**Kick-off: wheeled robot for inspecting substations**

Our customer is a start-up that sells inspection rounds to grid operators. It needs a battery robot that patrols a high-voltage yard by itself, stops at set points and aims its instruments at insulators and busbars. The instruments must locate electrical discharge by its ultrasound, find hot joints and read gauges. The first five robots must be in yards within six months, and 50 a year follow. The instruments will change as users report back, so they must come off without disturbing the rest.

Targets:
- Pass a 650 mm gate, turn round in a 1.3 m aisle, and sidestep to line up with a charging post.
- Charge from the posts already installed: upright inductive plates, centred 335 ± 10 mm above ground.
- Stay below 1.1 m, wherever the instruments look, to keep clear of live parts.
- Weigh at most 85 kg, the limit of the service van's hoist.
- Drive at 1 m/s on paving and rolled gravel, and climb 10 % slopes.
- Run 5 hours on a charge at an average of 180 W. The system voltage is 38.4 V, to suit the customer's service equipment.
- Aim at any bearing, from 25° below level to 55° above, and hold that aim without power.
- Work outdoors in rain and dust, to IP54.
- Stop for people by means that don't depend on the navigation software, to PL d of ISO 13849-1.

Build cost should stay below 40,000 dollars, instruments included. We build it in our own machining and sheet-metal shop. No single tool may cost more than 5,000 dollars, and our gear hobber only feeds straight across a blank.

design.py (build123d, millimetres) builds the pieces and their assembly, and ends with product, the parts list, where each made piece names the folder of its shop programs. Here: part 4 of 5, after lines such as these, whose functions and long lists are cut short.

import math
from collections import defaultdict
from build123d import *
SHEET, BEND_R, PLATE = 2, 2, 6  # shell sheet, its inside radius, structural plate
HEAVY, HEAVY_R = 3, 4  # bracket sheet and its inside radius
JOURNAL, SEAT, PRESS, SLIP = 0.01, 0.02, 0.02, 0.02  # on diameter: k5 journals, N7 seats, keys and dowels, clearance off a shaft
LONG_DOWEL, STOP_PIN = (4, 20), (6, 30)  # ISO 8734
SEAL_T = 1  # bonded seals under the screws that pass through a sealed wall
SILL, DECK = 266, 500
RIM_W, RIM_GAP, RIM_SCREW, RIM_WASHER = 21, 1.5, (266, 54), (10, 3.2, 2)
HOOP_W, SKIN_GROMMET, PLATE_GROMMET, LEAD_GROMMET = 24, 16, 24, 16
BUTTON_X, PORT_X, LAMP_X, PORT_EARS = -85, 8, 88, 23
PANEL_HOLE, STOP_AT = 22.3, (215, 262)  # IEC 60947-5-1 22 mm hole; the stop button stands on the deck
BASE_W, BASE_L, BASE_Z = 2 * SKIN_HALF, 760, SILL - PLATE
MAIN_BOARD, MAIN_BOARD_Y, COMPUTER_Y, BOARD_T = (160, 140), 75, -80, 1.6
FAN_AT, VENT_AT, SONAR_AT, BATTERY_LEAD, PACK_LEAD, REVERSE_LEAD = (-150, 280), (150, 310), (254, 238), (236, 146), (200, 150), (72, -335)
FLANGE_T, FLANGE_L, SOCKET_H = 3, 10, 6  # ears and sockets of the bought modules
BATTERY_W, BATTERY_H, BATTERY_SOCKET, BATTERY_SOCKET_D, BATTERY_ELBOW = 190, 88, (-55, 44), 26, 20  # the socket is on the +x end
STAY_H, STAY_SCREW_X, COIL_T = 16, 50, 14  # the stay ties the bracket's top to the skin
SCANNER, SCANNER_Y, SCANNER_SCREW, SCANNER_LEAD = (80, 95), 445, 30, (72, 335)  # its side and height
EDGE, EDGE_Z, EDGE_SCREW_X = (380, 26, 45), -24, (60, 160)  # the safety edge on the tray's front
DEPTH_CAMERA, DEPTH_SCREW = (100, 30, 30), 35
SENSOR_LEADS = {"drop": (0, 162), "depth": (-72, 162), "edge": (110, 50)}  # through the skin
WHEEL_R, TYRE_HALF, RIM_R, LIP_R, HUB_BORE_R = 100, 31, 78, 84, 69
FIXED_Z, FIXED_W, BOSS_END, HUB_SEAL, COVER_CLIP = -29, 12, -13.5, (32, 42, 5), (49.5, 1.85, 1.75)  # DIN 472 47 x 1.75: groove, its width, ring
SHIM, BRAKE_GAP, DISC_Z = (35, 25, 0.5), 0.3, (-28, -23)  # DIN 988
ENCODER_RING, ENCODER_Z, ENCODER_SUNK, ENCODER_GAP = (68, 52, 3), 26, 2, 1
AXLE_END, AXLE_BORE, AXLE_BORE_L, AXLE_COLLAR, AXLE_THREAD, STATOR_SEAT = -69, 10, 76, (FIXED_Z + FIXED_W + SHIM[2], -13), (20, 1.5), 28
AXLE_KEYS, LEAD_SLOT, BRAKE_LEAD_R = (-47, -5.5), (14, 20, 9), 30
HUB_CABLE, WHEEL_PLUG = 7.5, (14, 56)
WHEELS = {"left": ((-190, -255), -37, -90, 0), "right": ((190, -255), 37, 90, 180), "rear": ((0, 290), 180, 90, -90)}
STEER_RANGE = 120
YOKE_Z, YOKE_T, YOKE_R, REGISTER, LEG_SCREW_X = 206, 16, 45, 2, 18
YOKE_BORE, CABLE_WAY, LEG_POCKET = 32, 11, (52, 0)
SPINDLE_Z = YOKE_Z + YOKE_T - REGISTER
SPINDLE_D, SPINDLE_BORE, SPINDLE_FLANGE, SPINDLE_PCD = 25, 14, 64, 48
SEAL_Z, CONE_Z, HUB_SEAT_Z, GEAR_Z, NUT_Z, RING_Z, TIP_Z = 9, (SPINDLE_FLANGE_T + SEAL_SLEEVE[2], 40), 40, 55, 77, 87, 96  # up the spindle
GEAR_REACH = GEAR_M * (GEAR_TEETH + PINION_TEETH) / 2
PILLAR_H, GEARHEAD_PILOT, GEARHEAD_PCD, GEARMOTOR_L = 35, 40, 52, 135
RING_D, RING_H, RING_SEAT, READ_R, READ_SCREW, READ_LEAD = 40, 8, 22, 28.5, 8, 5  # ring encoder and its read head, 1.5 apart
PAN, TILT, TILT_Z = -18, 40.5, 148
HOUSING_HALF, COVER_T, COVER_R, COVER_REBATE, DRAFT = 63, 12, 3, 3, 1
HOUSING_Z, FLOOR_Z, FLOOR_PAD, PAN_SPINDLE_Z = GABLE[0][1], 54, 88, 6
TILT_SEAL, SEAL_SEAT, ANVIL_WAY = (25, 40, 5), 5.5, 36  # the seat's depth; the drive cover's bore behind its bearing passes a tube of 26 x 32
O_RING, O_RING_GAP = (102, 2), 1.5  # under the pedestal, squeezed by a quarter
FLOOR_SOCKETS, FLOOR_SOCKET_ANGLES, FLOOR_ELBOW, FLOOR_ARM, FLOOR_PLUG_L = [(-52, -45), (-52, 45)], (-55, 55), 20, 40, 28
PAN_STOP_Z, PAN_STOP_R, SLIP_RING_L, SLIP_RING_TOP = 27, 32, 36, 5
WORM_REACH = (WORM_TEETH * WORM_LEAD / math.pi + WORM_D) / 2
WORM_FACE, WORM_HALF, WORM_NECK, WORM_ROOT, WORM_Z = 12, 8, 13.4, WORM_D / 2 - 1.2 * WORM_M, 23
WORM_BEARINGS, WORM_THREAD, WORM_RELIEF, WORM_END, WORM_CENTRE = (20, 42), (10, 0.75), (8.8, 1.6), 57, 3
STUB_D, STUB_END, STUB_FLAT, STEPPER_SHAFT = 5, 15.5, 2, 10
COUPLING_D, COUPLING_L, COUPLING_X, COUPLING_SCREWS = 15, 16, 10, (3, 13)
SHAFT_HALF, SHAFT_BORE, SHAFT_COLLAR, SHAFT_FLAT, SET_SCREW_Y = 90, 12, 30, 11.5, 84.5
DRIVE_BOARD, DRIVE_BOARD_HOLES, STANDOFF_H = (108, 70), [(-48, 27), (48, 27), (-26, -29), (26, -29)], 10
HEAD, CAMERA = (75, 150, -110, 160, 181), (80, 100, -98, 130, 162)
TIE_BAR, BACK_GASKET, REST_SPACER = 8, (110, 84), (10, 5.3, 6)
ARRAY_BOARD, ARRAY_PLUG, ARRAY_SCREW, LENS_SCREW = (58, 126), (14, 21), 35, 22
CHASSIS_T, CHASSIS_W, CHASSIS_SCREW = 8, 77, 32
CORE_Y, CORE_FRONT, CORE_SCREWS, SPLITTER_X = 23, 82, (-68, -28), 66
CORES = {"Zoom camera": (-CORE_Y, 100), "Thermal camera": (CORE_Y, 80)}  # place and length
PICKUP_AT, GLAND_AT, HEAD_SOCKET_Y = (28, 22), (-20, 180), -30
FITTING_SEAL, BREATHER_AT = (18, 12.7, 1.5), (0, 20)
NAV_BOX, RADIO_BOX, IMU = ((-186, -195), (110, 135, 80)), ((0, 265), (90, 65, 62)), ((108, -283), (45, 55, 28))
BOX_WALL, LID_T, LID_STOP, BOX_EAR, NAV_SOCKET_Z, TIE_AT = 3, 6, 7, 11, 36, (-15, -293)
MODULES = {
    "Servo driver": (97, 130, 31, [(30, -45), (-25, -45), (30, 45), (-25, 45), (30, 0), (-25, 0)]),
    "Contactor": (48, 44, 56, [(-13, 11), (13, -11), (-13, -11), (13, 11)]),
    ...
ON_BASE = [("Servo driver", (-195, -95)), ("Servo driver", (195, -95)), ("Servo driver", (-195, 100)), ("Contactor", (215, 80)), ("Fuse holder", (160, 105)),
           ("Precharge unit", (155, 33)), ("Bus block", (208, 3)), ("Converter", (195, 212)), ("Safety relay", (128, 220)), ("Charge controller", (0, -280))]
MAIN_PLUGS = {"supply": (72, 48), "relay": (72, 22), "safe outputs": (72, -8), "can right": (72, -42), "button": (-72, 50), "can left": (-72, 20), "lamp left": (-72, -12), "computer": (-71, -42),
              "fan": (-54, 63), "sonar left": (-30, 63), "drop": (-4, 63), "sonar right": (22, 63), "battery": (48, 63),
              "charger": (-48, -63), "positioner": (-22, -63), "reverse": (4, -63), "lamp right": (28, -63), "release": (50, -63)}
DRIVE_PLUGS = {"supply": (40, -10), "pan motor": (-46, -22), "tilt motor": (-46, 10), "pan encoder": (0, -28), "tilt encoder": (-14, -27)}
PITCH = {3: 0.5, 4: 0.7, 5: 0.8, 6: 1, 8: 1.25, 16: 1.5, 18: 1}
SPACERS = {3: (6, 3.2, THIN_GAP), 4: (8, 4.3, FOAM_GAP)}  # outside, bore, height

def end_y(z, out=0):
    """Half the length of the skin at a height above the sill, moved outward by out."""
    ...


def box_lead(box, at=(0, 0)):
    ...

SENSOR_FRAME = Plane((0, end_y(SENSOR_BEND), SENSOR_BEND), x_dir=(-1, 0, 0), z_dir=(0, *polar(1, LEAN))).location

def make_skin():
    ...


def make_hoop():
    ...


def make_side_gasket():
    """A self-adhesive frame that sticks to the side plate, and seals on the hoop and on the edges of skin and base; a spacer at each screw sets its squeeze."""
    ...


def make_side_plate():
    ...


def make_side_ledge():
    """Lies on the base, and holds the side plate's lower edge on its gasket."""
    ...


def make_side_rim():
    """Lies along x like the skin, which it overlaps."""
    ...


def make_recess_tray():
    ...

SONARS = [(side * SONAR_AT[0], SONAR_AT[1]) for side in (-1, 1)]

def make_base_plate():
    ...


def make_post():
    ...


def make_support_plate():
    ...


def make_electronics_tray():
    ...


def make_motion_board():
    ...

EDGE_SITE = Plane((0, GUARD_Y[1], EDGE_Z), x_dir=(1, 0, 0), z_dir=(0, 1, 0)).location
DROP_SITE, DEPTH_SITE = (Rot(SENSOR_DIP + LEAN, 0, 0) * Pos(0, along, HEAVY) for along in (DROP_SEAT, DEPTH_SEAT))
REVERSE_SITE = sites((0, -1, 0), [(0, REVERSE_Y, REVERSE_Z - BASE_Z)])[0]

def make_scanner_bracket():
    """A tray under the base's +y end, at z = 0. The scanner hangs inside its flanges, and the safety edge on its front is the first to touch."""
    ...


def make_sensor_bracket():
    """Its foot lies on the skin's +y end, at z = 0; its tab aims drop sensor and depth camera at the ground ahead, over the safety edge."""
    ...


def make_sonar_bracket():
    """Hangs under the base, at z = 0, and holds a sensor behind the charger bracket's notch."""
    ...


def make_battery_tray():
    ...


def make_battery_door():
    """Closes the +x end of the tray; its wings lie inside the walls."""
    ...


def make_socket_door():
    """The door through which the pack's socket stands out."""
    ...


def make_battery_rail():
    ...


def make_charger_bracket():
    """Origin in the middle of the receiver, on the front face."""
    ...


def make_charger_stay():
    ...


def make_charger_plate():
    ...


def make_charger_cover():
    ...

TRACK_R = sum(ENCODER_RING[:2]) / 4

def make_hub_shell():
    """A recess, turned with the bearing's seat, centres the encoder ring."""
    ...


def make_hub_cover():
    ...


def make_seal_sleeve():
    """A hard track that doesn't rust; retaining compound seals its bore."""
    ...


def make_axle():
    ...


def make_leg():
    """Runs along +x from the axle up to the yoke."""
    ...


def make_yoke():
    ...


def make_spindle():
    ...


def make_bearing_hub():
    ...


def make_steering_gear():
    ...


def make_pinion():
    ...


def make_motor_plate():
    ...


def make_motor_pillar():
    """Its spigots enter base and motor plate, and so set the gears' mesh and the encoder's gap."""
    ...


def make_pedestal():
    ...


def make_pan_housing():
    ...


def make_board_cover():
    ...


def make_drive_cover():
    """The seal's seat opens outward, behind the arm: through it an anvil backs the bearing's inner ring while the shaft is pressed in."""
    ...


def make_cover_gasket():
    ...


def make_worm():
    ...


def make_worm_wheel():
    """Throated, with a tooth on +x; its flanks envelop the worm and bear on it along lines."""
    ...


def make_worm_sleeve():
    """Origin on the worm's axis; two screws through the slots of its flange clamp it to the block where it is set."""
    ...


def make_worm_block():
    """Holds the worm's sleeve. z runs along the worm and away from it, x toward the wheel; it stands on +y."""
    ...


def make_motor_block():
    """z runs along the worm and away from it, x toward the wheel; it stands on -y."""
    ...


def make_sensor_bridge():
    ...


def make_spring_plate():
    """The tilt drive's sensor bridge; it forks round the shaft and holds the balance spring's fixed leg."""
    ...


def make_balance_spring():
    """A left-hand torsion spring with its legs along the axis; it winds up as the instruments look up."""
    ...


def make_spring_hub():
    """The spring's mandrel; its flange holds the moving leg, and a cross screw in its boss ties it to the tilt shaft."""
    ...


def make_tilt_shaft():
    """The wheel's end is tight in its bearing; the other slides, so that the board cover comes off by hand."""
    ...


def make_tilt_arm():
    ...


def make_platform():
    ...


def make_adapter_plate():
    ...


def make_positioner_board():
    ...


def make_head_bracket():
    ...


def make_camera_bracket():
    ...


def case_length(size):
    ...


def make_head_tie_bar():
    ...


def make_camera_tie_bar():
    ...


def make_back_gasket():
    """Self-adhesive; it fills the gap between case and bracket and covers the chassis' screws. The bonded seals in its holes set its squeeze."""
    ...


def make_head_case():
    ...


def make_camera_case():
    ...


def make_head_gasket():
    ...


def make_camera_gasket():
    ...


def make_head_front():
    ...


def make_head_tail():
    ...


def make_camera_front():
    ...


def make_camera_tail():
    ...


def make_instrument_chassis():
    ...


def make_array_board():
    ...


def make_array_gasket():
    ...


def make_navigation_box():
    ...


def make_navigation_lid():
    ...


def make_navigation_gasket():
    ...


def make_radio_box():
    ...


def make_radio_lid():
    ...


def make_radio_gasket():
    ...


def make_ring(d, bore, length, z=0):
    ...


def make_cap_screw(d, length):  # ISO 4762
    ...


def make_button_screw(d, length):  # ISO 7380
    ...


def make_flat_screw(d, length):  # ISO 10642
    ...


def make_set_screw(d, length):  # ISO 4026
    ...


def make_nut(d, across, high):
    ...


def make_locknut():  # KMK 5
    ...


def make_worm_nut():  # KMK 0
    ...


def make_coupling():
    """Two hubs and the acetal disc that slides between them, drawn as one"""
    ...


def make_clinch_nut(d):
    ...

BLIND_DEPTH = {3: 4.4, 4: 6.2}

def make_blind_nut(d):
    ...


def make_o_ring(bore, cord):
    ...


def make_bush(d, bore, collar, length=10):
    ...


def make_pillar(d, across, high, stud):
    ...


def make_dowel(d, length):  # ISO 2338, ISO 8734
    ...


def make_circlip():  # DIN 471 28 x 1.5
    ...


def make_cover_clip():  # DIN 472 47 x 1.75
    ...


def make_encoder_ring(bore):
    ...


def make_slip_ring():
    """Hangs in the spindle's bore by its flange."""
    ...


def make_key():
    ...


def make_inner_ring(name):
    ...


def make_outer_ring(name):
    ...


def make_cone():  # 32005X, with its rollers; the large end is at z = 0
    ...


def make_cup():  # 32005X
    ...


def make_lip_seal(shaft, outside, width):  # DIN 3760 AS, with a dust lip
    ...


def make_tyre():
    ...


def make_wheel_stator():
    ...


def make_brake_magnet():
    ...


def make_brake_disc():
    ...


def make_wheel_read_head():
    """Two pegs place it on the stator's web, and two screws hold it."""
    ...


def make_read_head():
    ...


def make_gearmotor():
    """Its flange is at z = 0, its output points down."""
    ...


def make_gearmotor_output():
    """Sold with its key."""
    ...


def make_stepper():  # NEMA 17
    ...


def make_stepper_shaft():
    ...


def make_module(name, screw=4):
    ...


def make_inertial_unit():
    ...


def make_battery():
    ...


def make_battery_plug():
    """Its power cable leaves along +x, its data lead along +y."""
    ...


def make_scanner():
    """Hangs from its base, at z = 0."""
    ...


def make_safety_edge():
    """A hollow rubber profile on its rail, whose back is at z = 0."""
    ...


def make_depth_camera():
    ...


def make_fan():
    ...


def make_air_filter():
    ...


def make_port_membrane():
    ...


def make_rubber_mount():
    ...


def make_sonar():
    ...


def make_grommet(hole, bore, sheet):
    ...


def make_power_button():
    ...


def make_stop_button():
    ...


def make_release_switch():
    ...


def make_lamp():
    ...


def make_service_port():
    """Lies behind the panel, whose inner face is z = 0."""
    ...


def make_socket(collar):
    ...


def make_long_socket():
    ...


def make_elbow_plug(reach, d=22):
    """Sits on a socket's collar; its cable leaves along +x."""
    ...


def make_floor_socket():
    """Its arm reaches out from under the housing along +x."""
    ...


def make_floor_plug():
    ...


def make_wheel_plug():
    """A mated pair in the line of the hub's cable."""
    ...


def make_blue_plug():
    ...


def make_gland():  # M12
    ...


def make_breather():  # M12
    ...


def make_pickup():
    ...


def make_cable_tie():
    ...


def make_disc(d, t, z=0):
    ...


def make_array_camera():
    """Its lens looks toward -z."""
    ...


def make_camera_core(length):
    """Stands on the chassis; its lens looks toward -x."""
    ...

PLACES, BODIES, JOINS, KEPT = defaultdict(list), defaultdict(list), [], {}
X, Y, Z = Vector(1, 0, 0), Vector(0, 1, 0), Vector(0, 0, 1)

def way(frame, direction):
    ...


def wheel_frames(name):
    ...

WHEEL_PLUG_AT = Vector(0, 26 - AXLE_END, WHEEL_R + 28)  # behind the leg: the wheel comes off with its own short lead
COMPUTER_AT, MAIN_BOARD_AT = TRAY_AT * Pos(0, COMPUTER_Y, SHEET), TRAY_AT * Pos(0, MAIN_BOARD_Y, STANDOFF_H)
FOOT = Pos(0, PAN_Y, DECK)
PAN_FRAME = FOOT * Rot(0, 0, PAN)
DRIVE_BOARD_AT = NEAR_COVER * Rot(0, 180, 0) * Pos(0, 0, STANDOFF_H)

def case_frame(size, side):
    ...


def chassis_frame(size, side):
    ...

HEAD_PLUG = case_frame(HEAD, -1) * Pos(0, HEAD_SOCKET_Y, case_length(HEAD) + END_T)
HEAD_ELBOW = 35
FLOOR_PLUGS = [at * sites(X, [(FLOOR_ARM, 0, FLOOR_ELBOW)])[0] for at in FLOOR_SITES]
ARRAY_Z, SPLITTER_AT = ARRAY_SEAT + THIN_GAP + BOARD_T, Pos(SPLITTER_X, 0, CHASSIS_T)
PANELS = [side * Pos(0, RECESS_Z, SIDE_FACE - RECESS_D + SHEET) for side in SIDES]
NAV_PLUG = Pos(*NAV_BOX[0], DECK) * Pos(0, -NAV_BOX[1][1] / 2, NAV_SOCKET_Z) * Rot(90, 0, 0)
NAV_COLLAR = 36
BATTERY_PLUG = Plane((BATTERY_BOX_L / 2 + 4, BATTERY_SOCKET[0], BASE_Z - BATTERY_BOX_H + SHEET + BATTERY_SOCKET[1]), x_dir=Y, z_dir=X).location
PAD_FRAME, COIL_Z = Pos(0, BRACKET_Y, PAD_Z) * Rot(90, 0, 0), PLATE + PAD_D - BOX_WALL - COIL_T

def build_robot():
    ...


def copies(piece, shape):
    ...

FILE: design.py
# ---------------------------------------------------------------- cables
def lay(d, body, frame, *points):
    """Points and directions of a cable that runs straight between corners, each rounded to 3.3 diameters."""
    points = [(frame * Pos(p)).position for p in points]
    ways = [(b - a).normalized() for a, b in zip(points, points[1:])]
    through = [(points[0], ways[0])]
    for corner, into, out in zip(points[1:], ways, ways[1:]):
        back = 3.3 * d * math.tan(math.radians(into.get_angle(out)) / 2)
        through += [(corner - into * back, into), (corner + out * back, out)]
    through.append((points[-1], ways[-1]))
    return [[body, p, w] for k, (p, w) in enumerate(through) if k == 0 or (p - through[k - 1][0]).length > 0.5]


def cable(d, *runs, finish="black rubber"):
    return {"d": d, "finish": finish, "through": [point for run in runs for point in run]}


def arch(d, a, b, z, *via, finish="black rubber"):
    """A lead that rises from one socket to height z and drops into another."""
    return cable(d, lay(d, "chassis", Pos(), a, (a.X, a.Y, z), *[(*p, z) for p in via], (b.X, b.Y, z), b), finish=finish)


def socket_of(name, k, frame=None, copy=0):
    frame = frame or Pos(*[at for module, at in ON_BASE if module == name][copy], SILL)
    return (frame * Pos(*MODULES[name][3][k], MODULES[name][2] + SOCKET_H)).position


def point(frame, *p):
    return (frame * Pos(*p)).position


# Supply: the 38.4 V pack (60 A, 100 A for 10 s) feeds the fuse block on twin 10 mm2; its plug, outside the box, makes the robot dead for service.
#   The charging rectifier (7 A) feeds the pack back through a 10 A fuse.
#   The pack's gauge (charge, current, cell voltages, temperature) and the rectifier (current, coupling) each have a data lead to the motion board's second RS-485:
#   the robot turns for home at 25 %, and docks again if the charge is weak.
# Drive rail, 38.4 V, 60 A slow fuse on 10 mm2: 100 A contactor, then a block with a 25 A fuse and twin 4 mm2 for each servo driver.
#   Hub motor 7 A, 18 A peak; steering 3.5 A, 8 A peak; all together 32 A, and 78 A for 3 s at most.
#   The precharge unit fills the drivers' capacitors through 22 ohm, and only then lets the contactor close.
#   Each driver reaches its gearmotor and read head by two cables, and its hub by a hybrid one: 3 x 1 mm2 for the motor, 2 x 0.25 for the brake, 4 x 0.14 screened for the encoder.
# Control rail, 24 V 10 A (15 A for 5 s), from the converter behind a 10 A fuse; the power button enables it by way of the motion board. The loads take 6 A at most.
#   Each outlet of the board has its own fast fuse: computer 4 A, brakes 2 A, positioner 2 A, safety relay with contactor 1 A, scanner 0.5 A, and 0.25 A for each sensor, lamp and fan.
#   Its lead to the drivers carries CAN, safe torque off and leave for full speed on two channels each, the release line, and the brakes' 24 V (0.46 A each, held at half voltage).
# Stop: the button's two contacts, the scanner's two OSSD outputs and the safety edge go to the safety relay, each by its own lead and watched for shorts.
#   Any of them takes the drivers' torque off and opens two contacts in the brakes' 24 V, so that the brakes close whatever the drivers do.
#   The button also drops the contactor and cuts the positioner's 24 V; spring and worm hold the instruments. The contactor's mirror contact lies in the relay's reset loop.
#   After a field or edge stop, contactor, positioner and cameras stay on, and the robot starts again by itself 2 s after the way is clear.
# Fields: the controller asks the relay for one of the scanner's field sets: patrol (500 ahead, 1.1 m/s), slow (120 round the guard; turning, crabbing, docking), or back-off (none).
#   The relay grants the last two only with the drivers at their safely limited speed, 0.2 m/s, and back-off, which also passes over a pressed edge, for 5 s after a stop.
#   Start and field requests are 24 V on the relay's inputs, switched on the high side; a dead controller asks for nothing.
# Path: the scanner sends its scans to the computer, which maps, localises, plans round obstacles and lines up on the charger with them.
#   The depth camera sees what lies under the scan plane over the whole width, from 150 ahead of the safety edge to 3 m; the drop sensor finds an edge 600 ahead of the leading wheel.
# Recovery: 24 V from outside, through the release socket and its key switch, opens the brakes of a dead robot.
# Positioner, 24 V 1.5 A on three of the slip ring's ways a pole, and RS-485: its board drives both steppers (1 A, 1.4 A at the crest of a microstep) and reads both encoders.
# Data: head and camera case (through the slip ring), radio and depth camera take Ethernet with its supply from the computer's PoE switch, and the scanner without; a splitter makes 12 V for cameras and pickup.
#   Satellite receiver, inertial unit and service port take USB.
def wheel_cables(name, copy, hub, motor, encoder, lane, loop):
    """loop: the corners of the slack above the spindle, over whose 700 the steering's twist spreads."""
    fork, wheel, side = wheel_frames(name)
    body, d, z, high = f"{name} fork", HUB_CABLE, YOKE_Z + CABLE_WAY - 4.5, 460
    hub, motor, encoder = (socket_of("Servo driver", k, copy=copy) for k in (hub, motor, encoder))
    plug, axis = WHEEL_PLUG_AT, point(fork, 0, 0, 420)
    climb = lay(d, body, fork, plug + Z * WHEEL_PLUG[1], (0, plug.Y, z), (0, -3, z), (0, -3, SPINDLE_Z + 30), (0, 0, SPINDLE_Z + 70), (0, 0, SPINDLE_Z + TIP_Z))
    return [cable(d, lay(d, body, fork, (0, -20, WHEEL_R + 42), (0, -20, WHEEL_R), (0, plug.Y, WHEEL_R), plug)),
            cable(3, lay(3, body, wheel, (BRAKE_LEAD_R, 0, -9), (BRAKE_LEAD_R, 0, 10), (42, 0, 10))),
            cable(2, lay(2, body, wheel, (-TRACK_R, 7, 15), (-TRACK_R, 20, 15), (-15, 30, 15), (29, 30, 15)), finish="grey plastic"),
            cable(d, climb, lay(d, "chassis", Pos(), axis, (axis.X, axis.Y, high), *[(*p, high) for p in loop], (hub.X, hub.Y, high), hub)),
            arch(5, point(side, GEAR_REACH, 0, SILL + PILLAR_H + PLATE + GEARMOTOR_L), motor, 475),
            arch(3, point(side, -READ_R, 0, SILL + PILLAR_H + PLATE + 8), encoder, 334, tuple(point(side, -READ_R - 15, lane, 0))[:2], finish="grey plastic")]

def chassis_cables():
    main = lambda plug: point(MAIN_BOARD_AT, *MAIN_PLUGS[plug], BOARD_T)
    driver = lambda copy, k: socket_of("Servo driver", k, copy=copy)
    computer = lambda k: socket_of("Computer", k, COMPUTER_AT)
    red, grey = "red rubber", "grey plastic"

    def to_panel(d, start, panel, x, depth, *via, lift=0):
        end, inside = point(panel, x, 0, -depth), point(panel, x, 0, -depth - 40)
        return cable(d, lay(d, "chassis", Pos(), start, (start.X, start.Y, end.Z + lift), *[(*p, end.Z + lift) for p in via], inside, end), finish=grey)

    def from_outside(end, z, *points):
        return cable(4, lay(4, "chassis", Pos(), *points, (end.X, end.Y, z), end))

    def through_skin(name):
        x, z = SENSOR_LEADS[name]
        return Vector(x, end_y(z), SILL + z)

    def from_scanner(side, z):
        x, low = side * SCANNER_LEAD[0], BASE_Z - HEAVY - 22
        return (side * SCANNER[0] / 2, SCANNER_Y, low), (x, SCANNER_Y, low), (x, SCANNER_LEAD[1], low), (x, SCANNER_LEAD[1], z)

    relay = lambda k: socket_of("Safety relay", k)
    coil, rectifier = point(PAD_FRAME, 0, 0, COIL_Z), socket_of("Charge controller", 0)
    pack, gauge, fuse = point(BATTERY_PLUG, 34, 0, BATTERY_ELBOW), point(BATTERY_PLUG, 0, 24, BATTERY_ELBOW), socket_of("Fuse holder", 1)
    reverse, under = point(Pos(0, 0, BASE_Z) * REVERSE_SITE, 0, 0, -34), BASE_Z - 22
    drop, depth = (Pos(0, 0, SILL) * SENSOR_FRAME * site for site in (DROP_SITE, DEPTH_SITE))
    drop_hole, depth_hole, edge_hole = map(through_skin, SENSOR_LEADS)
    edge = point(Pos(0, 0, BASE_Z) * EDGE_SITE, edge_hole.X, -EDGE[1] / 2, 8)
    return [
        cable(13, lay(13, "chassis", Pos(), pack, pack + Y * 50, (*BATTERY_LEAD, pack.Z), (*BATTERY_LEAD, 390), (fuse.X, fuse.Y, 390), fuse), finish=red),
        from_outside(main("battery"), 314, gauge, (gauge.X, gauge.Y, under), (gauge.X, 108, under), (*PACK_LEAD, under), (*PACK_LEAD, 314), (100, PACK_LEAD[1], 314)),
        arch(7, socket_of("Fuse holder", 0), socket_of("Contactor", 0), 358, finish=red),
        arch(7, socket_of("Contactor", 1), socket_of("Bus block", 0), 358, finish=red),
        arch(7, socket_of("Fuse holder", 4), socket_of("Bus block", 1), 345, (130, 80), (130, 33), (190, 33)),
        arch(5, socket_of("Precharge unit", 0), socket_of("Contactor", 3), 372, (212, 48), finish=red),
        arch(9, socket_of("Bus block", 2), driver(1, 3), 335, finish=red),
        arch(9, socket_of("Bus block", 3), driver(0, 2), 362, (150, -17), (-120, -17), finish=red),
        arch(9, socket_of("Bus block", 4), driver(2, 0), 335, (-135, -22), finish=red),
        arch(4, socket_of("Fuse holder", 2), socket_of("Converter", 0), 322, finish=red),
        arch(5, socket_of("Charge controller", 1), socket_of("Fuse holder", 3), 388, (140, -170), (140, 58), finish=red),
        cable(6, lay(6, "chassis", Pos(), coil, (0, rectifier.Y, coil.Z), rectifier)),
        arch(4, socket_of("Charge controller", 2), main("charger"), 322, (-82, -190), (-82, -25), finish=grey),
        arch(5, socket_of("Converter", 1), main("supply"), 368, (150, 140), finish=red),
        arch(5, main("computer"), computer(0), 376),
        arch(5, main("can left"), driver(2, 4), 330, finish=grey),
        arch(5, driver(2, 1), driver(0, 3), 325, finish=grey),
        arch(5, main("can right"), driver(1, 2), 346, (150, -32), finish=grey),
        arch(5, main("relay"), relay(0), 378),
        arch(6, main("safe outputs"), relay(1), 392),
        arch(4, relay(2), socket_of("Contactor", 2), 404),
        arch(3, relay(3), socket_of("Precharge unit", 1), 414, (175, 200)),
        cable(4, lay(4, "chassis", Pos(), relay(5), (relay(5).X, relay(5).Y, 410), (*STOP_AT, 410), (*STOP_AT, DECK - 42))),
        to_panel(4, main("release"), PANELS[1], BUTTON_X, 42),
        cable(3, lay(3, "chassis", PANELS[1], (PORT_X, 0, -28 - SHEET), (PORT_X, 0, -48), (-30, 0, -48), (-50, 0, -32), (BUTTON_X + 11, 0, -32)), finish=grey),
        to_panel(4, main("button"), PANELS[0], BUTTON_X, 42),
        to_panel(2.5, main("lamp left"), PANELS[0], LAMP_X, 18, (-140, 0), lift=12),
        to_panel(2.5, main("lamp right"), PANELS[1], LAMP_X, 18, (178, 12), lift=20),
        to_panel(4, computer(6), PANELS[0], PORT_X, 28 + SHEET, (-90, -30)),
        arch(2.5, main("fan"), Vector(FAN_AT[0] + 27, FAN_AT[1] - 19, SILL + 25), 318),
        arch(3, main("sonar left"), Vector(*SONARS[0], BASE_Z + 34), 326, (-100, 180), finish=grey),
        arch(3, main("sonar right"), Vector(*SONARS[1], BASE_Z + 34), 340, (60, 160), (165, 160), finish=grey),
        from_outside(relay(4), 376, *from_scanner(1, 376), (90, 230, 376)),
        from_outside(computer(3), 426, *from_scanner(-1, 426), (-72, 180, 426), (30, 20, 426)),
        from_outside(relay(6), 384, edge, (edge.X, edge.Y, edge_hole.Z), edge_hole - Y * 40, (edge.X, edge_hole.Y - 40, 384)),
        from_outside(main("drop"), drop_hole.Z, point(drop, 0, 0, -34), point(drop, 0, 0, -41), drop_hole - Y * 12, (45, 320, drop_hole.Z), (45, 180, drop_hole.Z)),
        from_outside(computer(7), 442, point(depth, DEPTH_CAMERA[0] / 2, 0, 12), point(depth, -depth_hole.X, 0, 12), depth_hole + Y * 25, depth_hole - Y * 20, (-50, 280, 442), (-50, 180, 442), (30, 60, 442)),
        from_outside(main("reverse"), 354, reverse, reverse + Y * 16, (REVERSE_LEAD[0], reverse.Y + 16, reverse.Z), (*REVERSE_LEAD, 215), (*REVERSE_LEAD, 354), (84, -200, 354), (84, -32, 354), (20, -32, 354)),
    ]


def deck_cables():
    nav, radio = (Pos(*box[0], DECK) for box in (NAV_BOX, RADIO_BOX))
    out, link = (socket_of("Satellite receiver", k, Pos(0, 0, BOX_WALL + 6)) for k in (0, 1))
    aerial = socket_of("Radio", 0, Pos(0, 0, BOX_WALL + 6) * Rot(0, 0, 90))
    usb, ethernet = (point(frame.inverse(), *socket_of("Computer", k, COMPUTER_AT)) for frame, k in ((nav, 2), (radio, 5)))
    nav_y, radio_y, wall = box_lead(NAV_BOX)[1], box_lead(RADIO_BOX)[1] + 2, 8 - NAV_BOX[1][1] / 2
    plug, unit = point(NAV_PLUG, 0, 0, NAV_COLLAR + 30), Vector(IMU[0][0] - IMU[1][1] / 2 - 20, IMU[0][1] - 13, DECK + 15)
    tie = Vector(TIE_AT[0], TIE_AT[1] - 4.5, DECK)
    return [
        cable(4, lay(4, "chassis", nav, out, (0, out.Y, 58), (0, nav_y, 58), (0, nav_y, -70), (36, nav_y + 19, -70), (usb.X, nav_y + 19, -70), (usb.X, usb.Y, -70), usb)),
        cable(3, lay(3, "chassis", nav, (0, wall, NAV_SOCKET_Z), (0, wall + 11, NAV_SOCKET_Z), (0, wall + 20, 58), (0, link.Y, 58), link)),
        cable(4, lay(4, "chassis", radio, aerial, (0, aerial.Y, 50), (0, radio_y, 50), (0, radio_y, -30), (ethernet.X, -10, -30), (ethernet.X, ethernet.Y, -30), ethernet)),
        cable(5, lay(5, "chassis", Pos(), plug, plug + (0, -22, 0), tie + (-85, -34, 21), tie + (-40, -12, 25), tie + (-8, 0, 52), tie + (14, 0, 3), unit - X * 22, unit)),
    ]


def pan_tilt_cables():
    plug = lambda name: point(PAN_FRAME.inverse() * DRIVE_BOARD_AT, *DRIVE_PLUGS[name], BOARD_T)
    inside = lambda d, *points: cable(d, lay(d, "pan", PAN_FRAME, *points), finish="grey plastic")
    free = lambda body, frame, p, direction: [[body, point(frame, *p), way(frame, Vector(direction).normalized())]]

    def to_slip_ring(d, start, lane, low, via=()):
        foot = point(FOOT, *lane, PAN_SPINDLE_Z + TIP_Z - SLIP_RING_L)
        return cable(d, lay(d, "chassis", Pos(), start, (start.X, start.Y, low), *[(*p, low) for p in via], (foot.X, foot.Y, low), foot))

    def from_slip_ring(lane, *points):
        return inside(3, (*lane, PAN_SPINDLE_Z + TIP_Z + SLIP_RING_TOP), (*lane, level), *points)

    supply, pan_motor, tilt_motor, pan_encoder, tilt_encoder = map(plug, DRIVE_PLUGS)
    (near, far), reach, level, tilt_head = FLOOR_SOCKETS, FLOOR_Z + WORM_Z + 21, 118, TILT_Z - READ_R
    past = -WORM_END - 7
    into_floor = lambda at: [(past, at[1], FLOOR_Z + 14), (*at, FLOOR_Z + 2), (*at, HOUSING_Z + 8)]
    outlets = [PAN_FRAME * at * Pos(0, 0, FLOOR_PLUG_L) for at in FLOOR_PLUGS]
    head, camera = case_frame(HEAD, -1), case_frame(CAMERA, 1)
    feed, ribbon, video = (socket_of("Array processor", k, head.inverse() * chassis_frame(HEAD, -1) * Pos(0, 0, CHASSIS_T) * Rot(0, 0, 90)) for k in range(3))
    zoom, thermal = (point(camera.inverse() * chassis_frame(CAMERA, 1), length - CORE_FRONT, y, 26) for y, length in CORES.values())
    gland, out = Vector(GLAND_AT[0], -CAMERA[1] / 2 - FITTING_SEAL[2], GLAND_AT[1]), X * -20
    uplink, to_zoom, to_thermal = (socket_of("Power splitter", k, camera.inverse() * chassis_frame(CAMERA, 1) * SPLITTER_AT) for k in range(3))
    return [
        to_slip_ring(4, point(MAIN_BOARD_AT, *MAIN_PLUGS["positioner"], BOARD_T), (0, 3.4), 375),
        to_slip_ring(5, socket_of("Computer", 1, COMPUTER_AT), (-3, -1.5), 400),
        to_slip_ring(5, socket_of("Computer", 4, COMPUTER_AT), (3, -1.5), 410),
        from_slip_ring((-1, -3), (past, -12, level), (past, near[1], level - 20), *into_floor(near)),
        from_slip_ring((-1, 3), (past, 12, level - 6), (past, far[1], level - 28), *into_floor(far)),
        # Each lead to the positioner board has a loop, so that its cover draws 80 off the housing before the plugs are pulled
        from_slip_ring((-3, 0), (-62, 0, level), (-62, 45, level + 5), (-48, 45, supply.Z), (-48, -5, supply.Z), (supply.X, -30, supply.Z), supply),
        inside(3, pan_motor, (pan_motor.X, 12, pan_motor.Z), (66, 12, pan_motor.Z), (66, -30, pan_motor.Z), (66, -30, reach)),
        inside(3, tilt_motor, (tilt_motor.X, -25, tilt_motor.Z), (34, -25, 195), (34, 52, 195), (tilt_motor.X, 40, 155), (tilt_motor.X, 40, TILT_Z - WORM_REACH + 21)),
        inside(2, pan_encoder, (0, -42, pan_encoder.Z), (-58, -42, 130), (-58, -READ_R, 120), (0, -READ_R, 111), (0, -READ_R, FLOOR_Z + 2 * WORM_Z)),
        inside(2, tilt_encoder, (tilt_encoder.X, -42, tilt_encoder.Z), (58, -42, 112), (58, -14, 112), (20, -14, 112), (0, -6, tilt_head), (0, HOUSING_HALF - 2 * WORM_Z, tilt_head)),
        # The head's cable is a coiled cord, which stretches from 240 to 450 as the head looks down; it is drawn smooth
        cable(22, free("tilt", HEAD_PLUG, (0, -24, 3 + HEAD_ELBOW), -Y), free("pan", PAN_FRAME, (84, -104, 46), (-0.84, -0.3, -0.46)), free("pan", outlets[0], (0, 0, 0), -Z)),
        cable(5, free("tilt", camera, gland - Y * 22, -Y), free("pan", PAN_FRAME, (120, 10, 120), (0.5, -0.7, -0.5)), free("pan", PAN_FRAME, (152, -30, 82), (0.3, -0.2, -0.93)),
              free("pan", PAN_FRAME, (150, -2, 32), (-0.2, 0.85, -0.5)), free("pan", PAN_FRAME, (112, 98, 14), (-0.65, 0.75, 0)), free("pan", PAN_FRAME, (36, 134, 17), (-1, 0, 0.05)),
              free("pan", outlets[1], (0, 0, 0), -Z)),
        cable(5, lay(5, "tilt", head, (0, HEAD_SOCKET_Y, case_length(HEAD)), (0, HEAD_SOCKET_Y, 232), (24, feed.Y, 205), (24, feed.Y, feed.Z), feed)),
        cable(2, lay(2, "tilt", head, ribbon, (*ARRAY_PLUG, ribbon.Z), (*ARRAY_PLUG, ARRAY_Z)), finish="grey plastic"),
        cable(2, lay(2, "tilt", head, video, (10, video.Y, video.Z), (10, video.Y, 50), (0, 0, 35), (0, 0, ARRAY_Z + STANDOFF_H + 6)), finish="grey plastic"),
        cable(5, lay(5, "tilt", camera, gland + Y * 8, (gland.X, uplink.Y, gland.Z), uplink)),
        *[cable(3, lay(3, "tilt", camera, start, start + out, core + (-26, 0, 20), core + Z * 20, core), finish="grey plastic") for start, core in ((to_zoom, zoom), (to_thermal, thermal))],
        cable(2, lay(2, "tilt", camera, (CAMERA[0] / 2 + FITTING_SEAL[2] - 8, *PICKUP_AT), (24, *PICKUP_AT), (24, 45.5, PICKUP_AT[1] + 4), (24, 45.5, 142), (24, zoom.Y + 16, 142), (24, zoom.Y + 16, zoom.Z)), finish="grey plastic"),
    ]


def cables():
    loop = lambda side: [(side * x, y) for x, y in ((190, -330), (100, -330), (100, -200), (222, -200))]
    wheels = wheel_cables("left", 0, 1, 0, 5, 45, loop(-1)) + wheel_cables("right", 1, 0, 1, 5, -45, loop(1)) + wheel_cables("rear", 2, 3, 2, 5, -45, [(-100, 340), (-220, 340)])
    return wheels + chassis_cables() + deck_cables() + pan_tilt_cables()


def made(folder, material, finish):
    return {"folder": folder, "material": material, "finish": finish}


def bought(name, finish, grams, threads=(), **more):
    return {"bought": name, "finish": finish, "grams": grams, **({"threads": threads} if threads else {}), **more}


def thread(male, d, pitch, z0, z1, at=(0, 0)):
    return {"male": male, "d": d, "pitch": pitch, "from": [*at, z0], "to": [*at, z1]}


def ring_thread(bore):
    return {"male": False, "d": 3, "pitch": PITCH[3], "from": [0, RING_D / 2, RING_H / 2], "to": [0, bore / 2, RING_H / 2]}


def standard_parts():
    standards = {"Cap screw": "ISO4762", "Button screw": "ISO7380", "Flat screw": "ISO10642", "Set screw": "ISO4026", "Clinch nut": "CLINCH"}
    parts = {piece: {"bought": f"{standards[kind]} {size}", "finish": "stainless steel"} for piece in PLACES for kind, _, size in [piece.rpartition(" ")] if kind in standards}
    for screw in ("Button screw M3x8", "Button screw M4x10"):
        parts[screw]["finish"] = "blackened stainless steel"
    for ring_name, grams in (("inner", 65), ("outer", 45)):
        parts.update({f"Bearing {size} {ring_name}": {"bought": f"BEARING {size}"} for size in ("6003", "6005", "6801")})  # the hubs' with C3 clearance
        parts[f"Bearing 32005X {ring_name}"] = bought("tapered roller bearing 32005X, 25 x 47 x 15", "steel", grams)
    return parts


def hinge(name, on, moves, frame, at, axis, travel=None):
    return {"name": name, "type": "hinge", "on": on, "moves": moves, "at": point(frame, *at), "axis": way(frame, axis), **({"range": travel} if travel else {})}


def wheel_joints(name):
    fork, wheel, side = wheel_frames(name)
    to_straight = WHEELS[name][2] - WHEELS[name][1]
    return [hinge(f"steer {name}", "chassis", f"{name} fork", fork, (0, 0, BASE_Z), Z, [to_straight - STEER_RANGE, to_straight + STEER_RANGE]),
            hinge(f"wheel {name}", f"{name} fork", f"{name} wheel", wheel, (0, 0, 0), Z),
            hinge(f"pinion {name}", "chassis", f"{name} pinion", side, (GEAR_REACH, 0, SILL + PILLAR_H), Z)]


if __name__ == "__main__":
    order = build_robot()
    assembly = Compound(children=[
        *copies("Skin", make_skin()),  # Skin
        *copies("Hoop", make_hoop()),  # Hoop
        *copies("Side gasket", make_side_gasket()),  # Side gasket
        *copies("Side plate", make_side_plate()),  # Side plate
        *copies("Side ledge", make_side_ledge()),  # Side ledge
        *copies("Side rim", make_side_rim()),  # Side rim
        *copies("Recess tray", make_recess_tray()),  # Recess tray
        *copies("Base plate", make_base_plate()),  # Base plate
        *copies("Post", make_post()),  # Post
        *copies("Support plate", make_support_plate()),  # Support plate
        *copies("Electronics tray", make_electronics_tray()),  # Electronics tray
        *copies("Motion board", make_motion_board()),  # Motion board
        *copies("Scanner bracket", make_scanner_bracket()),  # Scanner bracket
        *copies("Sensor bracket", make_sensor_bracket()),  # Sensor bracket
        *copies("Sonar bracket", make_sonar_bracket()),  # Sonar bracket
        *copies("Battery tray", make_battery_tray()),  # Battery tray
        *copies("Battery door", make_battery_door()),  # Battery door
        *copies("Socket door", make_socket_door()),  # Socket door
        *copies("Battery rail", make_battery_rail()),  # Battery rail
        *copies("Charger bracket", make_charger_bracket()),  # Charger bracket
        *copies("Charger stay", make_charger_stay()),  # Charger stay
        *copies("Charger plate", make_charger_plate()),  # Charger plate
        *copies("Charger cover", make_charger_cover()),  # Charger cover
        *copies("Hub shell", make_hub_shell()),  # Hub shell
        *copies("Hub cover", make_hub_cover()),  # Hub cover
        *copies("Axle", make_axle()),  # Axle
        *copies("Seal sleeve", make_seal_sleeve()),  # Seal sleeve
        *copies("Leg", make_leg()),  # Leg
        *copies("Yoke", make_yoke()),  # Yoke
        *copies("Spindle", make_spindle()),  # Spindle
        *copies("Bearing hub", make_bearing_hub()),  # Bearing hub
        *copies("Steering gear", make_steering_gear()),  # Steering gear
        *copies("Pinion", make_pinion()),  # Pinion
        *copies("Motor plate", make_motor_plate()),  # Motor plate
        *copies("Motor pillar", make_motor_pillar()),  # Motor pillar
        *copies("Pedestal", make_pedestal()),  # Pedestal
        *copies("Pan housing", make_pan_housing()),  # Pan housing
        *copies("Board cover", make_board_cover()),  # Board cover
        *copies("Drive cover", make_drive_cover()),  # Drive cover
        *copies("Cover gasket", make_cover_gasket()),  # Cover gasket
        *copies("Worm", make_worm()),  # Worm
        *copies("Worm wheel", make_worm_wheel()),  # Worm wheel
        *copies("Worm sleeve", make_worm_sleeve()),  # Worm sleeve
        *copies("Worm block", make_worm_block()),  # Worm block
        *copies("Motor block", make_motor_block()),  # Motor block
        *copies("Sensor bridge", make_sensor_bridge()),  # Sensor bridge
        *copies("Spring plate", make_spring_plate()),  # Spring plate
        *copies("Balance spring", make_balance_spring()),  # Balance spring
        *copies("Spring hub", make_spring_hub()),  # Spring hub
        *copies("Tilt shaft", make_tilt_shaft()),  # Tilt shaft
        *copies("Tilt arm", make_tilt_arm()),  # Tilt arm
        *copies("Platform", make_platform()),  # Platform
        *copies("Adapter plate", make_adapter_plate()),  # Adapter plate
        *copies("Positioner board", make_positioner_board()),  # Positioner board
        *copies("Head bracket", make_head_bracket()),  # Head bracket
        *copies("Camera bracket", make_camera_bracket()),  # Camera bracket
        *copies("Head case", make_head_case()),  # Head case
        *copies("Camera case", make_camera_case()),  # Camera case
        *copies("Head tie bar", make_head_tie_bar()),  # Head tie bar
        *copies("Camera tie bar", make_camera_tie_bar()),  # Camera tie bar
        *copies("Back gasket", make_back_gasket()),  # Back gasket
        *copies("Head front", make_head_front()),  # Head front
        *copies("Head tail", make_head_tail()),  # Head tail
        *copies("Camera front", make_camera_front()),  # Camera front
        *copies("Camera tail", make_camera_tail()),  # Camera tail
        *copies("Head gasket", make_head_gasket()),  # Head gasket
        *copies("Camera gasket", make_camera_gasket()),  # Camera gasket
        *copies("Instrument chassis", make_instrument_chassis()),  # Instrument chassis
        *copies("Array board", make_array_board()),  # Array board
        *copies("Array gasket", make_array_gasket()),  # Array gasket
        *copies("Navigation box", make_navigation_box()),  # Navigation box
        *copies("Navigation lid", make_navigation_lid()),  # Navigation lid
        *copies("Navigation gasket", make_navigation_gasket()),  # Navigation gasket
        *copies("Radio box", make_radio_box()),  # Radio box
        *copies("Radio lid", make_radio_lid()),  # Radio lid
        *copies("Radio gasket", make_radio_gasket()),  # Radio gasket
        *copies("Cap screw M3x6", make_cap_screw(3, 6)),  # Cap screw M3x6
        *copies("Cap screw M3x8", make_cap_screw(3, 8)),  # Cap screw M3x8
        *copies("Cap screw M3x10", make_cap_screw(3, 10)),  # Cap screw M3x10
        *copies("Cap screw M4x8", make_cap_screw(4, 8)),  # Cap screw M4x8
        *copies("Cap screw M4x14", make_cap_screw(4, 14)),  # Cap screw M4x14
        *copies("Cap screw M4x16", make_cap_screw(4, 16)),  # Cap screw M4x16
        *copies("Cap screw M4x30", make_cap_screw(4, 30)),  # Cap screw M4x30
        *copies("Cap screw M5x12", make_cap_screw(5, 12)),  # Cap screw M5x12
        *copies("Cap screw M5x14", make_cap_screw(5, 14)),  # Cap screw M5x14
        *copies("Cap screw M5x16", make_cap_screw(5, 16)),  # Cap screw M5x16
        *copies("Cap screw M5x25", make_cap_screw(5, 25)),  # Cap screw M5x25
        *copies("Cap screw M6x12", make_cap_screw(6, 12)),  # Cap screw M6x12
        *copies("Cap screw M6x16", make_cap_screw(6, 16)),  # Cap screw M6x16
        *copies("Cap screw M6x20", make_cap_screw(6, 20)),  # Cap screw M6x20
        *copies("Cap screw M8x20", make_cap_screw(8, 20)),  # Cap screw M8x20
        *copies("Button screw M3x8", make_button_screw(3, 8)),  # Button screw M3x8
        *copies("Button screw M3x20", make_button_screw(3, 20)),  # Button screw M3x20
        *copies("Button screw M4x8", make_button_screw(4, 8)),  # Button screw M4x8
        *copies("Button screw M4x10", make_button_screw(4, 10)),  # Button screw M4x10
        *copies("Button screw M4x12", make_button_screw(4, 12)),  # Button screw M4x12
        *copies("Button screw M5x8", make_button_screw(5, 8)),  # Button screw M5x8
        *copies("Button screw M5x10", make_button_screw(5, 10)),  # Button screw M5x10
        *copies("Button screw M5x12", make_button_screw(5, 12)),  # Button screw M5x12
        *copies("Button screw M5x14", make_button_screw(5, 14)),  # Button screw M5x14
        *copies("Flat screw M3x8", make_flat_screw(3, 8)),  # Flat screw M3x8
        *copies("Flat screw M3x10", make_flat_screw(3, 10)),  # Flat screw M3x10
        *copies("Flat screw M3x12", make_flat_screw(3, 12)),  # Flat screw M3x12
        *copies("Flat screw M4x12", make_flat_screw(4, 12)),  # Flat screw M4x12
        *copies("Flat screw M5x12", make_flat_screw(5, 12)),  # Flat screw M5x12
        *copies("Flat screw M6x12", make_flat_screw(6, 12)),  # Flat screw M6x12
        *copies("Flat screw M6x20", make_flat_screw(6, 20)),  # Flat screw M6x20
        *copies("Set screw M3x4", make_set_screw(3, 4)),  # Set screw M3x4
        *copies("Set screw M5x6", make_set_screw(5, 6)),  # Set screw M5x6
        *copies("Set screw M6x10", make_set_screw(6, 10)),  # Set screw M6x10
        *copies("Bonded seal M3", make_ring(7.5, 3.6, SEAL_T)),  # Bonded seal M3
        *copies("Bonded seal M4", make_ring(7, 4.5, SEAL_T)),  # Bonded seal M4
        *copies("Bonded seal M5", make_ring(9, 5.7, SEAL_T)),  # Bonded seal M5
        *copies("Bonded seal M12", make_ring(*FITTING_SEAL)),  # Bonded seal M12
        *copies("Spacer M3", make_ring(*SPACERS[3])),  # Spacer M3
        *copies("Spacer M4", make_ring(*SPACERS[4])),  # Spacer M4
        *copies("Spacer M5", make_ring(*REST_SPACER)),  # Spacer M5
        *copies("Rim washer", make_ring(*RIM_WASHER)),  # Rim washer
        *copies("Blind nut M3", make_blind_nut(3)),  # Blind nut M3
        *copies("Blind nut M4", make_blind_nut(4)),  # Blind nut M4
        *copies("Clinch nut M4", make_clinch_nut(4)),  # Clinch nut M4
        *copies("Clinch nut M5", make_clinch_nut(5)),  # Clinch nut M5
        *copies("Clinch nut M6", make_clinch_nut(6)),  # Clinch nut M6
        *copies("Bearing 6003 inner", make_inner_ring("6003")),  # Bearing 6003 inner
        *copies("Bearing 6003 outer", make_outer_ring("6003")),  # Bearing 6003 outer
        *copies("Bearing 6005 inner", make_inner_ring("6005")),  # Bearing 6005 inner
        *copies("Bearing 6005 outer", make_outer_ring("6005")),  # Bearing 6005 outer
        *copies("Bearing 6801 inner", make_inner_ring("6801")),  # Bearing 6801 inner
        *copies("Bearing 6801 outer", make_outer_ring("6801")),  # Bearing 6801 outer
        *copies("Bearing 32005X inner", make_cone()),  # Bearing 32005X inner
        *copies("Bearing 32005X outer", make_cup()),  # Bearing 32005X outer
        *copies("Axle nut", make_nut(20, 30, 10)),  # Axle nut
        *copies("Circlip", make_circlip()),  # Circlip
        *copies("Cover circlip", make_cover_clip()),  # Cover circlip
        *copies("Shim", make_ring(*SHIM)),  # Shim
        *copies("Vent patch", make_disc(10, 0.2)),  # Vent patch
        *copies("Dowel", make_dowel(4, 12)),  # Dowel
        *copies("Long dowel", make_dowel(*LONG_DOWEL)),  # Long dowel
        *copies("Stop pin", make_dowel(*STOP_PIN)),  # Stop pin
        *copies("Insert", make_ring(4, 3, 6, -6)),  # Insert
        *copies("Board standoff", make_ring(4.2, 3, STANDOFF_H)),  # Board standoff
        *copies("Gland", make_gland()),  # Gland
        *copies("Breather", make_breather()),  # Breather
        *copies("Key", make_key()),  # Key
        *copies("Locknut", make_locknut()),  # Locknut
        *copies("Worm nut", make_worm_nut()),  # Worm nut
        *copies("Coupling", make_coupling()),  # Coupling
        *copies("Panel nut M22", make_nut(22, 27, 4)),  # Panel nut M22
        *copies("Panel nut M18", make_nut(18, 24, 4)),  # Panel nut M18
        *copies("Panel nut M16", make_nut(16, 19, 4)),  # Panel nut M16
        *copies("Panel nut M12", make_nut(12, 15, 3)),  # Panel nut M12
        *copies("Panel nut M8", make_nut(8, 10, 3)),  # Panel nut M8
        *copies("Board pillar", make_pillar(3, 5.5, STANDOFF_H, 6)),  # Board pillar
        *copies("Spindle seal", make_lip_seal(32, 47, 7)),  # Spindle seal
        *copies("Hub seal", make_lip_seal(*HUB_SEAL)),  # Hub seal
        *copies("Shaft seal", make_lip_seal(*TILT_SEAL)),  # Shaft seal
        *copies("Pedestal seal", make_o_ring(*O_RING)),  # Pedestal seal
        *copies("Axle bush", make_bush(AXLE_BORE + 0.6, HUB_CABLE, 1)),  # Axle bush
        *copies("Lead bush", make_bush(READ_LEAD + 0.4, 2, 1, SHEET)),  # Lead bush
        *copies("Spindle bush", make_bush(SPINDLE_BORE + 1.2, HUB_CABLE, 2)),  # Spindle bush
        *copies("Slip ring", make_slip_ring()),  # Slip ring
        *copies("Slip ring rotor", make_disc(9, SLIP_RING_TOP + 10, -10)),  # Slip ring rotor
        *copies("Wheel plug", make_wheel_plug()),  # Wheel plug

        *copies("Tyre", make_tyre()),  # Tyre
        *copies("Wheel stator", make_wheel_stator()),  # Wheel stator
        *copies("Wheel rotor", make_ring(2 * HUB_BORE_R - 0.06, 122, 28)),  # Wheel rotor
        *copies("Brake magnet", make_brake_magnet()),  # Brake magnet
        *copies("Brake disc", make_brake_disc()),  # Brake disc
        *copies("Wheel encoder ring", make_ring(*ENCODER_RING)),  # Wheel encoder ring
        *copies("Wheel read head", make_wheel_read_head()),  # Wheel read head
        *copies("Spindle encoder ring", make_encoder_ring(RING_SEAT)),  # Spindle encoder ring
        *copies("Tilt encoder ring", make_encoder_ring(SHAFT_COLLAR + 2 * SLIP)),  # Tilt encoder ring
        *copies("Read head", make_read_head()),  # Read head
        *copies("Steering gearmotor", make_gearmotor()),  # Steering gearmotor
        *copies("Gearmotor output", make_gearmotor_output()),  # Gearmotor output
        *copies("Stepper", make_stepper()),  # Stepper
        *copies("Stepper shaft", make_stepper_shaft()),  # Stepper shaft
        *copies("Battery", make_battery()),  # Battery
        *copies("Battery plug", make_battery_plug()),  # Battery plug
        *copies("Servo driver", make_module("Servo driver")),  # Servo driver
        *copies("Contactor", make_module("Contactor")),  # Contactor
        *copies("Precharge unit", make_module("Precharge unit")),  # Precharge unit
        *copies("Fuse holder", make_module("Fuse holder")),  # Fuse holder
        *copies("Bus block", make_module("Bus block")),  # Bus block
        *copies("Converter", make_module("Converter")),  # Converter
        *copies("Safety relay", make_module("Safety relay")),  # Safety relay
        *copies("Charge controller", make_module("Charge controller")),  # Charge controller
        *copies("Computer", make_module("Computer")),  # Computer
        *copies("Array processor", make_module("Array processor")),  # Array processor
        *copies("Satellite receiver", make_module("Satellite receiver", screw=3)),  # Satellite receiver
        *copies("Power splitter", make_module("Power splitter")),  # Power splitter
        *copies("Radio", make_module("Radio", screw=3)),  # Radio
        *copies("Inertial unit", make_inertial_unit()),  # Inertial unit
        *copies("Fan", make_fan()),  # Fan
        *copies("Air filter", make_air_filter()),  # Air filter
        *copies("Rubber mount", make_rubber_mount()),  # Rubber mount
        *copies("Ultrasonic sensor", make_sonar()),  # Ultrasonic sensor
        *copies("Drop sensor", make_sonar()),  # Drop sensor
        *copies("Laser scanner", make_scanner()),  # Laser scanner
        *copies("Safety edge", make_safety_edge()),  # Safety edge
        *copies("Depth camera", make_depth_camera()),  # Depth camera
        *copies("Plate grommet", make_grommet(PLATE_GROMMET, 14, PLATE)),  # Plate grommet
        *copies("Lead grommet", make_grommet(LEAD_GROMMET, 4, PLATE)),  # Lead grommet
        *copies("Skin grommet", make_grommet(SKIN_GROMMET, 7, SHEET)),  # Skin grommet
        *copies("Power button", make_power_button()),  # Power button
        *copies("Stop button", make_stop_button()),  # Stop button
        *copies("Release switch", make_release_switch()),  # Release switch
        *copies("Status lamp", make_lamp()),  # Status lamp
        *copies("Service port", make_service_port()),  # Service port
        *copies("Release socket", make_service_port()),  # Release socket
        *copies("Charging coil", make_disc(150, COIL_T)),  # Charging coil
        *copies("Socket", make_socket(3)),  # Socket
        *copies("Long socket", make_long_socket()),  # Long socket
        *copies("Head plug", make_elbow_plug(HEAD_ELBOW)),  # Head plug
        *copies("Floor socket", make_floor_socket()),  # Floor socket
        *copies("Floor plug", make_floor_plug()),  # Floor plug
        *copies("Blue plug", make_blue_plug()),  # Blue plug
        *copies("Cable tie", make_cable_tie()),  # Cable tie
        *copies("Sound pickup", make_pickup()),  # Sound pickup
        *copies("Port membrane", make_port_membrane()),  # Port membrane
        *copies("Head window", make_disc(22, 2)),  # Head window
        *copies("Camera window", make_disc(34, 2)),  # Camera window
        *copies("Thermal window", make_disc(34, 2)),  # Thermal window
        *copies("Array camera", make_array_camera()),  # Array camera
        *copies("Zoom camera", make_camera_core(CORES["Zoom camera"][1])),  # Zoom camera
        *copies("Thermal camera", make_camera_core(CORES["Thermal camera"][1])),  # Thermal camera
    ])

    BAR, SHEET_AL = "aluminium 6061-T6", "aluminium 5052-H32"
    WHITE, CREAM, SLATE, BLACK = "#e4e6ea paint", "#cfd2c0 paint", "#2b3f52 paint", "#1b1c20 anodised aluminium"
    SPONGE = "foam", "black rubber"  # closed-cell EPDM
    straight = {f"steer {name}": to - angle for name, (_, angle, to, _) in WHEELS.items()}
    product = {
        "name": "Substation inspection robot",
        "yearly": 50,
        "pieces": {
            "Skin": made("skin", SHEET_AL, WHITE),
            "Hoop": made("hoop", SHEET_AL, WHITE),
            "Side gasket": made("side_gasket", *SPONGE),
            "Side plate": made("side_plate", SHEET_AL, WHITE),
            "Side ledge": made("side_ledge", SHEET_AL, WHITE),
            "Side rim": made("side_rim", SHEET_AL, WHITE),
            "Recess tray": made("recess_tray", SHEET_AL, WHITE),
            "Base plate": made("base_plate", BAR, "anodised aluminium"),
            "Post": made("post", "aluminium 6063-T6", "aluminium"),
            "Support plate": made("support_plate", BAR, "aluminium"),
            "Electronics tray": made("electronics_tray", SHEET_AL, "aluminium"),
            "Motion board": made("motion_board", "FR4", "green plastic"),
            "Scanner bracket": made("scanner_bracket", SHEET_AL, "black paint"),
            "Sensor bracket": made("sensor_bracket", SHEET_AL, "black paint"),
            "Sonar bracket": made("sonar_bracket", SHEET_AL, "black paint"),
            "Battery tray": made("battery_tray", SHEET_AL, "black paint"),
            "Battery door": made("battery_door", SHEET_AL, "black paint"),
            "Socket door": made("socket_door", SHEET_AL, "black paint"),
            "Battery rail": made("battery_rail", BAR, "aluminium"),
            "Charger bracket": made("charger_bracket", SHEET_AL, WHITE),
            "Charger stay": made("charger_stay", BAR, WHITE),
            "Charger plate": made("charger_plate", BAR, "anodised aluminium"),
            "Charger cover": made("charger_cover", "PA12", "black plastic"),
            "Hub shell": made("hub_shell", BAR, BLACK),
            "Hub cover": made("hub_cover", BAR, BLACK),
            "Axle": made("axle", "steel C45", "zinc steel"),
            "Seal sleeve": made("seal_sleeve", "stainless steel 420", "stainless steel"),
            "Leg": made("leg", BAR, BLACK),
            "Yoke": made("yoke", BAR, "#70736f anodised aluminium"),
            "Spindle": made("spindle", "steel C45", "zinc steel"),
            "Bearing hub": made("bearing_hub", BAR, "anodised aluminium"),
            "Steering gear": made("steering_gear", "steel C45", "blackened steel"),
            "Pinion": made("pinion", "steel C45", "blackened steel"),
            "Motor plate": made("motor_plate", BAR, "aluminium"),
            "Motor pillar": made("motor_pillar", "stainless steel 303", "stainless steel"),
            "Pedestal": made("pedestal", BAR, CREAM),
            "Pan housing": made("pan_housing", "aluminium A356", CREAM),
            "Board cover": made("board_cover", BAR, CREAM),
            "Drive cover": made("drive_cover", BAR, CREAM),
            "Cover gasket": made("cover_gasket", *SPONGE),
            "Worm": made("worm", "steel C45", "steel"),
            "Worm wheel": made("worm_wheel", "phosphor bronze", "bronze"),
            "Worm sleeve": made("worm_sleeve", "stainless steel 303", "stainless steel"),
            "Worm block": made("worm_block", BAR, "aluminium"),
            "Motor block": made("motor_block", BAR, "aluminium"),
            "Sensor bridge": made("sensor_bridge", SHEET_AL, "aluminium"),
            "Spring plate": made("spring_plate", BAR, "aluminium"),
            "Balance spring": made("balance_spring", "spring steel", "blackened steel"),
            "Spring hub": made("spring_hub", BAR, "anodised aluminium"),
            "Tilt shaft": made("tilt_shaft", "stainless steel 303", "stainless steel"),
            "Tilt arm": made("tilt_arm", BAR, CREAM),
            "Platform": made("platform", SHEET_AL, CREAM),
            "Adapter plate": made("adapter_plate", BAR, BLACK),
            "Positioner board": made("positioner_board", "FR4", "green plastic"),
            "Head bracket": made("head_bracket", SHEET_AL, SLATE),
            "Camera bracket": made("camera_bracket", SHEET_AL, SLATE),
            "Head case": made("head_case", "aluminium 6063-T6", BLACK),
            "Camera case": made("camera_case", "aluminium 6063-T6", BLACK),
            "Head tie bar": made("head_tie_bar", "aluminium 6063-T6", "aluminium"),
            "Camera tie bar": made("camera_tie_bar", "aluminium 6063-T6", "aluminium"),
            "Back gasket": made("back_gasket", *SPONGE),
            "Head front": made("head_front", BAR, BLACK),
            "Head tail": made("head_tail", BAR, BLACK),
            "Camera front": made("camera_front", BAR, BLACK),
            "Camera tail": made("camera_tail", BAR, BLACK),
            "Head gasket": made("head_gasket", *SPONGE),
            "Camera gasket": made("camera_gasket", *SPONGE),
            "Instrument chassis": made("instrument_chassis", BAR, "aluminium"),
            "Array board": made("array_board", "FR4", "green plastic"),
            "Array gasket": made("array_gasket", *SPONGE),
            "Navigation box": made("navigation_box", "PA12", "black plastic"),
            "Navigation lid": made("navigation_lid", "PA12", "black plastic"),
            "Navigation gasket": made("navigation_gasket", *SPONGE),
            "Radio box": made("radio_box", "PA12", "black plastic"),
            "Radio lid": made("radio_lid", "PA12", "black plastic"),
            "Radio gasket": made("radio_gasket", *SPONGE),
            "Axle nut": {"bought": "ISO4035 M20x1.5"},
            "Dowel": {"bought": "ISO2338 4x12"},
            "Long dowel": bought("hardened stainless dowel ISO 8734 4 x 20", "stainless steel", 2),
            "Stop pin": bought("hardened stainless dowel ISO 8734 6 x 30", "stainless steel", 6.5),
            "Circlip": bought("retaining ring DIN 471 28 x 1.5, a spring clip", "blackened steel", 3, material="spring steel", flexible=True),
            "Cover circlip": bought("retaining ring DIN 472 47 x 1.75, a spring clip", "blackened steel", 7, material="spring steel", flexible=True),
            "Shim": bought("shim ring DIN 988 25 x 35 x 0.5", "steel", 2),
            "Vent patch": bought("self-adhesive membrane vent 10 mm, IP67", "white plastic", 0.02),
            "Rim washer": bought("self-adhesive rubber washer 10 x 3.2 x 2", "black rubber", 0.2, material="rubber EPDM"),
            "Insert": {"bought": "INSERT M3x6"},
            "Board standoff": {"bought": "STANDOFF M3x10"},
            "Pedestal seal": {"bought": "ORING 102x2", "material": "rubber EPDM"},
            # A bonded seal is a steel ring that takes the screw's load round a rubber lip that it squeezes by a quarter; it is drawn as one ring
            **{f"Bonded seal M{d}": bought(f"self-centring bonded seal M{d}, stainless steel and NBR", "blackened stainless steel", grams) for d, grams in ((3, 0.2), (4, 0.2), (5, 0.2), (12, 1))},
            **{f"Spacer M{d}": bought("spacer ring {:g} x {:g} x {:g}".format(*size), "brass", 0.15 * size[2] ** 2) for d, size in SPACERS.items()},
            "Spacer M5": bought("spacer ring {:g} x {:g} x {:g}".format(*REST_SPACER), "stainless steel", 2.7),
            **{f"Blind nut M{d}": bought(f"blind self-clinching nut M{d}", "stainless steel", 0.5 * (d - 1.8), [thread(False, d, PITCH[d], -0.9, deep)]) for d, deep in BLIND_DEPTH.items()},
            "Gland": bought("cable gland M12 x 1.5, IP68", "black plastic", 5, [thread(True, 12, 1.5, 0, -8)]),
            "Breather": bought("pressure-equalising membrane vent M12 x 1.5, IP68", "black plastic", 3, [thread(True, 12, 1.5, 0, -8)]),
            "Key": bought("parallel key DIN 6885 A 6 x 6 x 14", "steel", 4),
            "Locknut": bought("shaft nut KMK 5 with its own locking insert, M25 x 1.5", "steel", 30, [thread(False, 25, 1.5, 0, 9)]),
            "Worm nut": bought("shaft nut KMK 0 with its own locking insert, M10 x 0.75", "steel", 8, [thread(False, *WORM_THREAD, 0, 9)]),
            "Coupling": bought("Oldham coupling 15 x 16, bores 5, 1.6 N m, for 1 mm of offset and 3 degrees", "aluminium", 5,
                               [{"male": False, "d": 3, "pitch": PITCH[3], "from": [COUPLING_D / 2, 0, z], "to": [STUB_D / 2, 0, z]} for z in COUPLING_SCREWS]),
            "Panel nut M22": bought("panel nut M22 x 1", "steel", 6, [thread(False, 22, 1, 0, 4)]),
            "Panel nut M18": bought("panel nut M18 x 1", "stainless steel", 6, [thread(False, 18, 1, 0, 4)]),
            "Panel nut M16": bought("panel nut M16 x 1.5", "steel", 4, [thread(False, 16, 1.5, 0, 4)]),
            "Panel nut M12": bought("panel nut M12 x 1.5", "steel", 2, [thread(False, 12, 1.5, 0, 3)]),
            "Panel nut M8": bought("panel nut M8 x 0.75", "steel", 1, [thread(False, 8, 0.75, 0, 3)]),
            "Board pillar": bought("brass hex standoff M3 x 10, male-female", "brass", 2, [thread(True, 3, 0.5, 0, -6), thread(False, 3, 0.5, STANDOFF_H, 3)]),
            "Spindle seal": bought("shaft seal with dust lip DIN 3760 AS 32 x 47 x 7, NBR", "black rubber", 12, material="rubber NBR"),
            "Hub seal": bought("shaft seal with dust lip DIN 3760 AS 32 x 42 x 5, NBR", "black rubber", 7, material="rubber NBR"),
            "Shaft seal": bought("shaft seal with dust lip DIN 3760 AS 25 x 40 x 5, NBR", "black rubber", 8, material="rubber NBR"),
            "Axle bush": bought("split cable bush for a 10 bore and a 7.5 cable", "black rubber", 1, material="rubber EPDM"),
            "Lead bush": bought("split cable bush for a 5 bore and a 2 cable", "black rubber", 0.1, material="rubber EPDM"),
            "Spindle bush": bought("split cable bush for a 14 bore and a 7.5 cable", "black rubber", 2, material="rubber EPDM"),
            "Slip ring": bought("capsule slip ring 14 x 36, 18 ways 2 A, for two 100 Mbit links", "black plastic", 14),
            "Slip ring rotor": bought("capsule slip ring 14 x 36, 18 ways 2 A, for two 100 Mbit links", "black plastic", 4),
            "Wheel plug": bought("keyed in-line hub motor connector, 3 poles 20 A and 6 poles 2 A, IP67", "black plastic", 18),
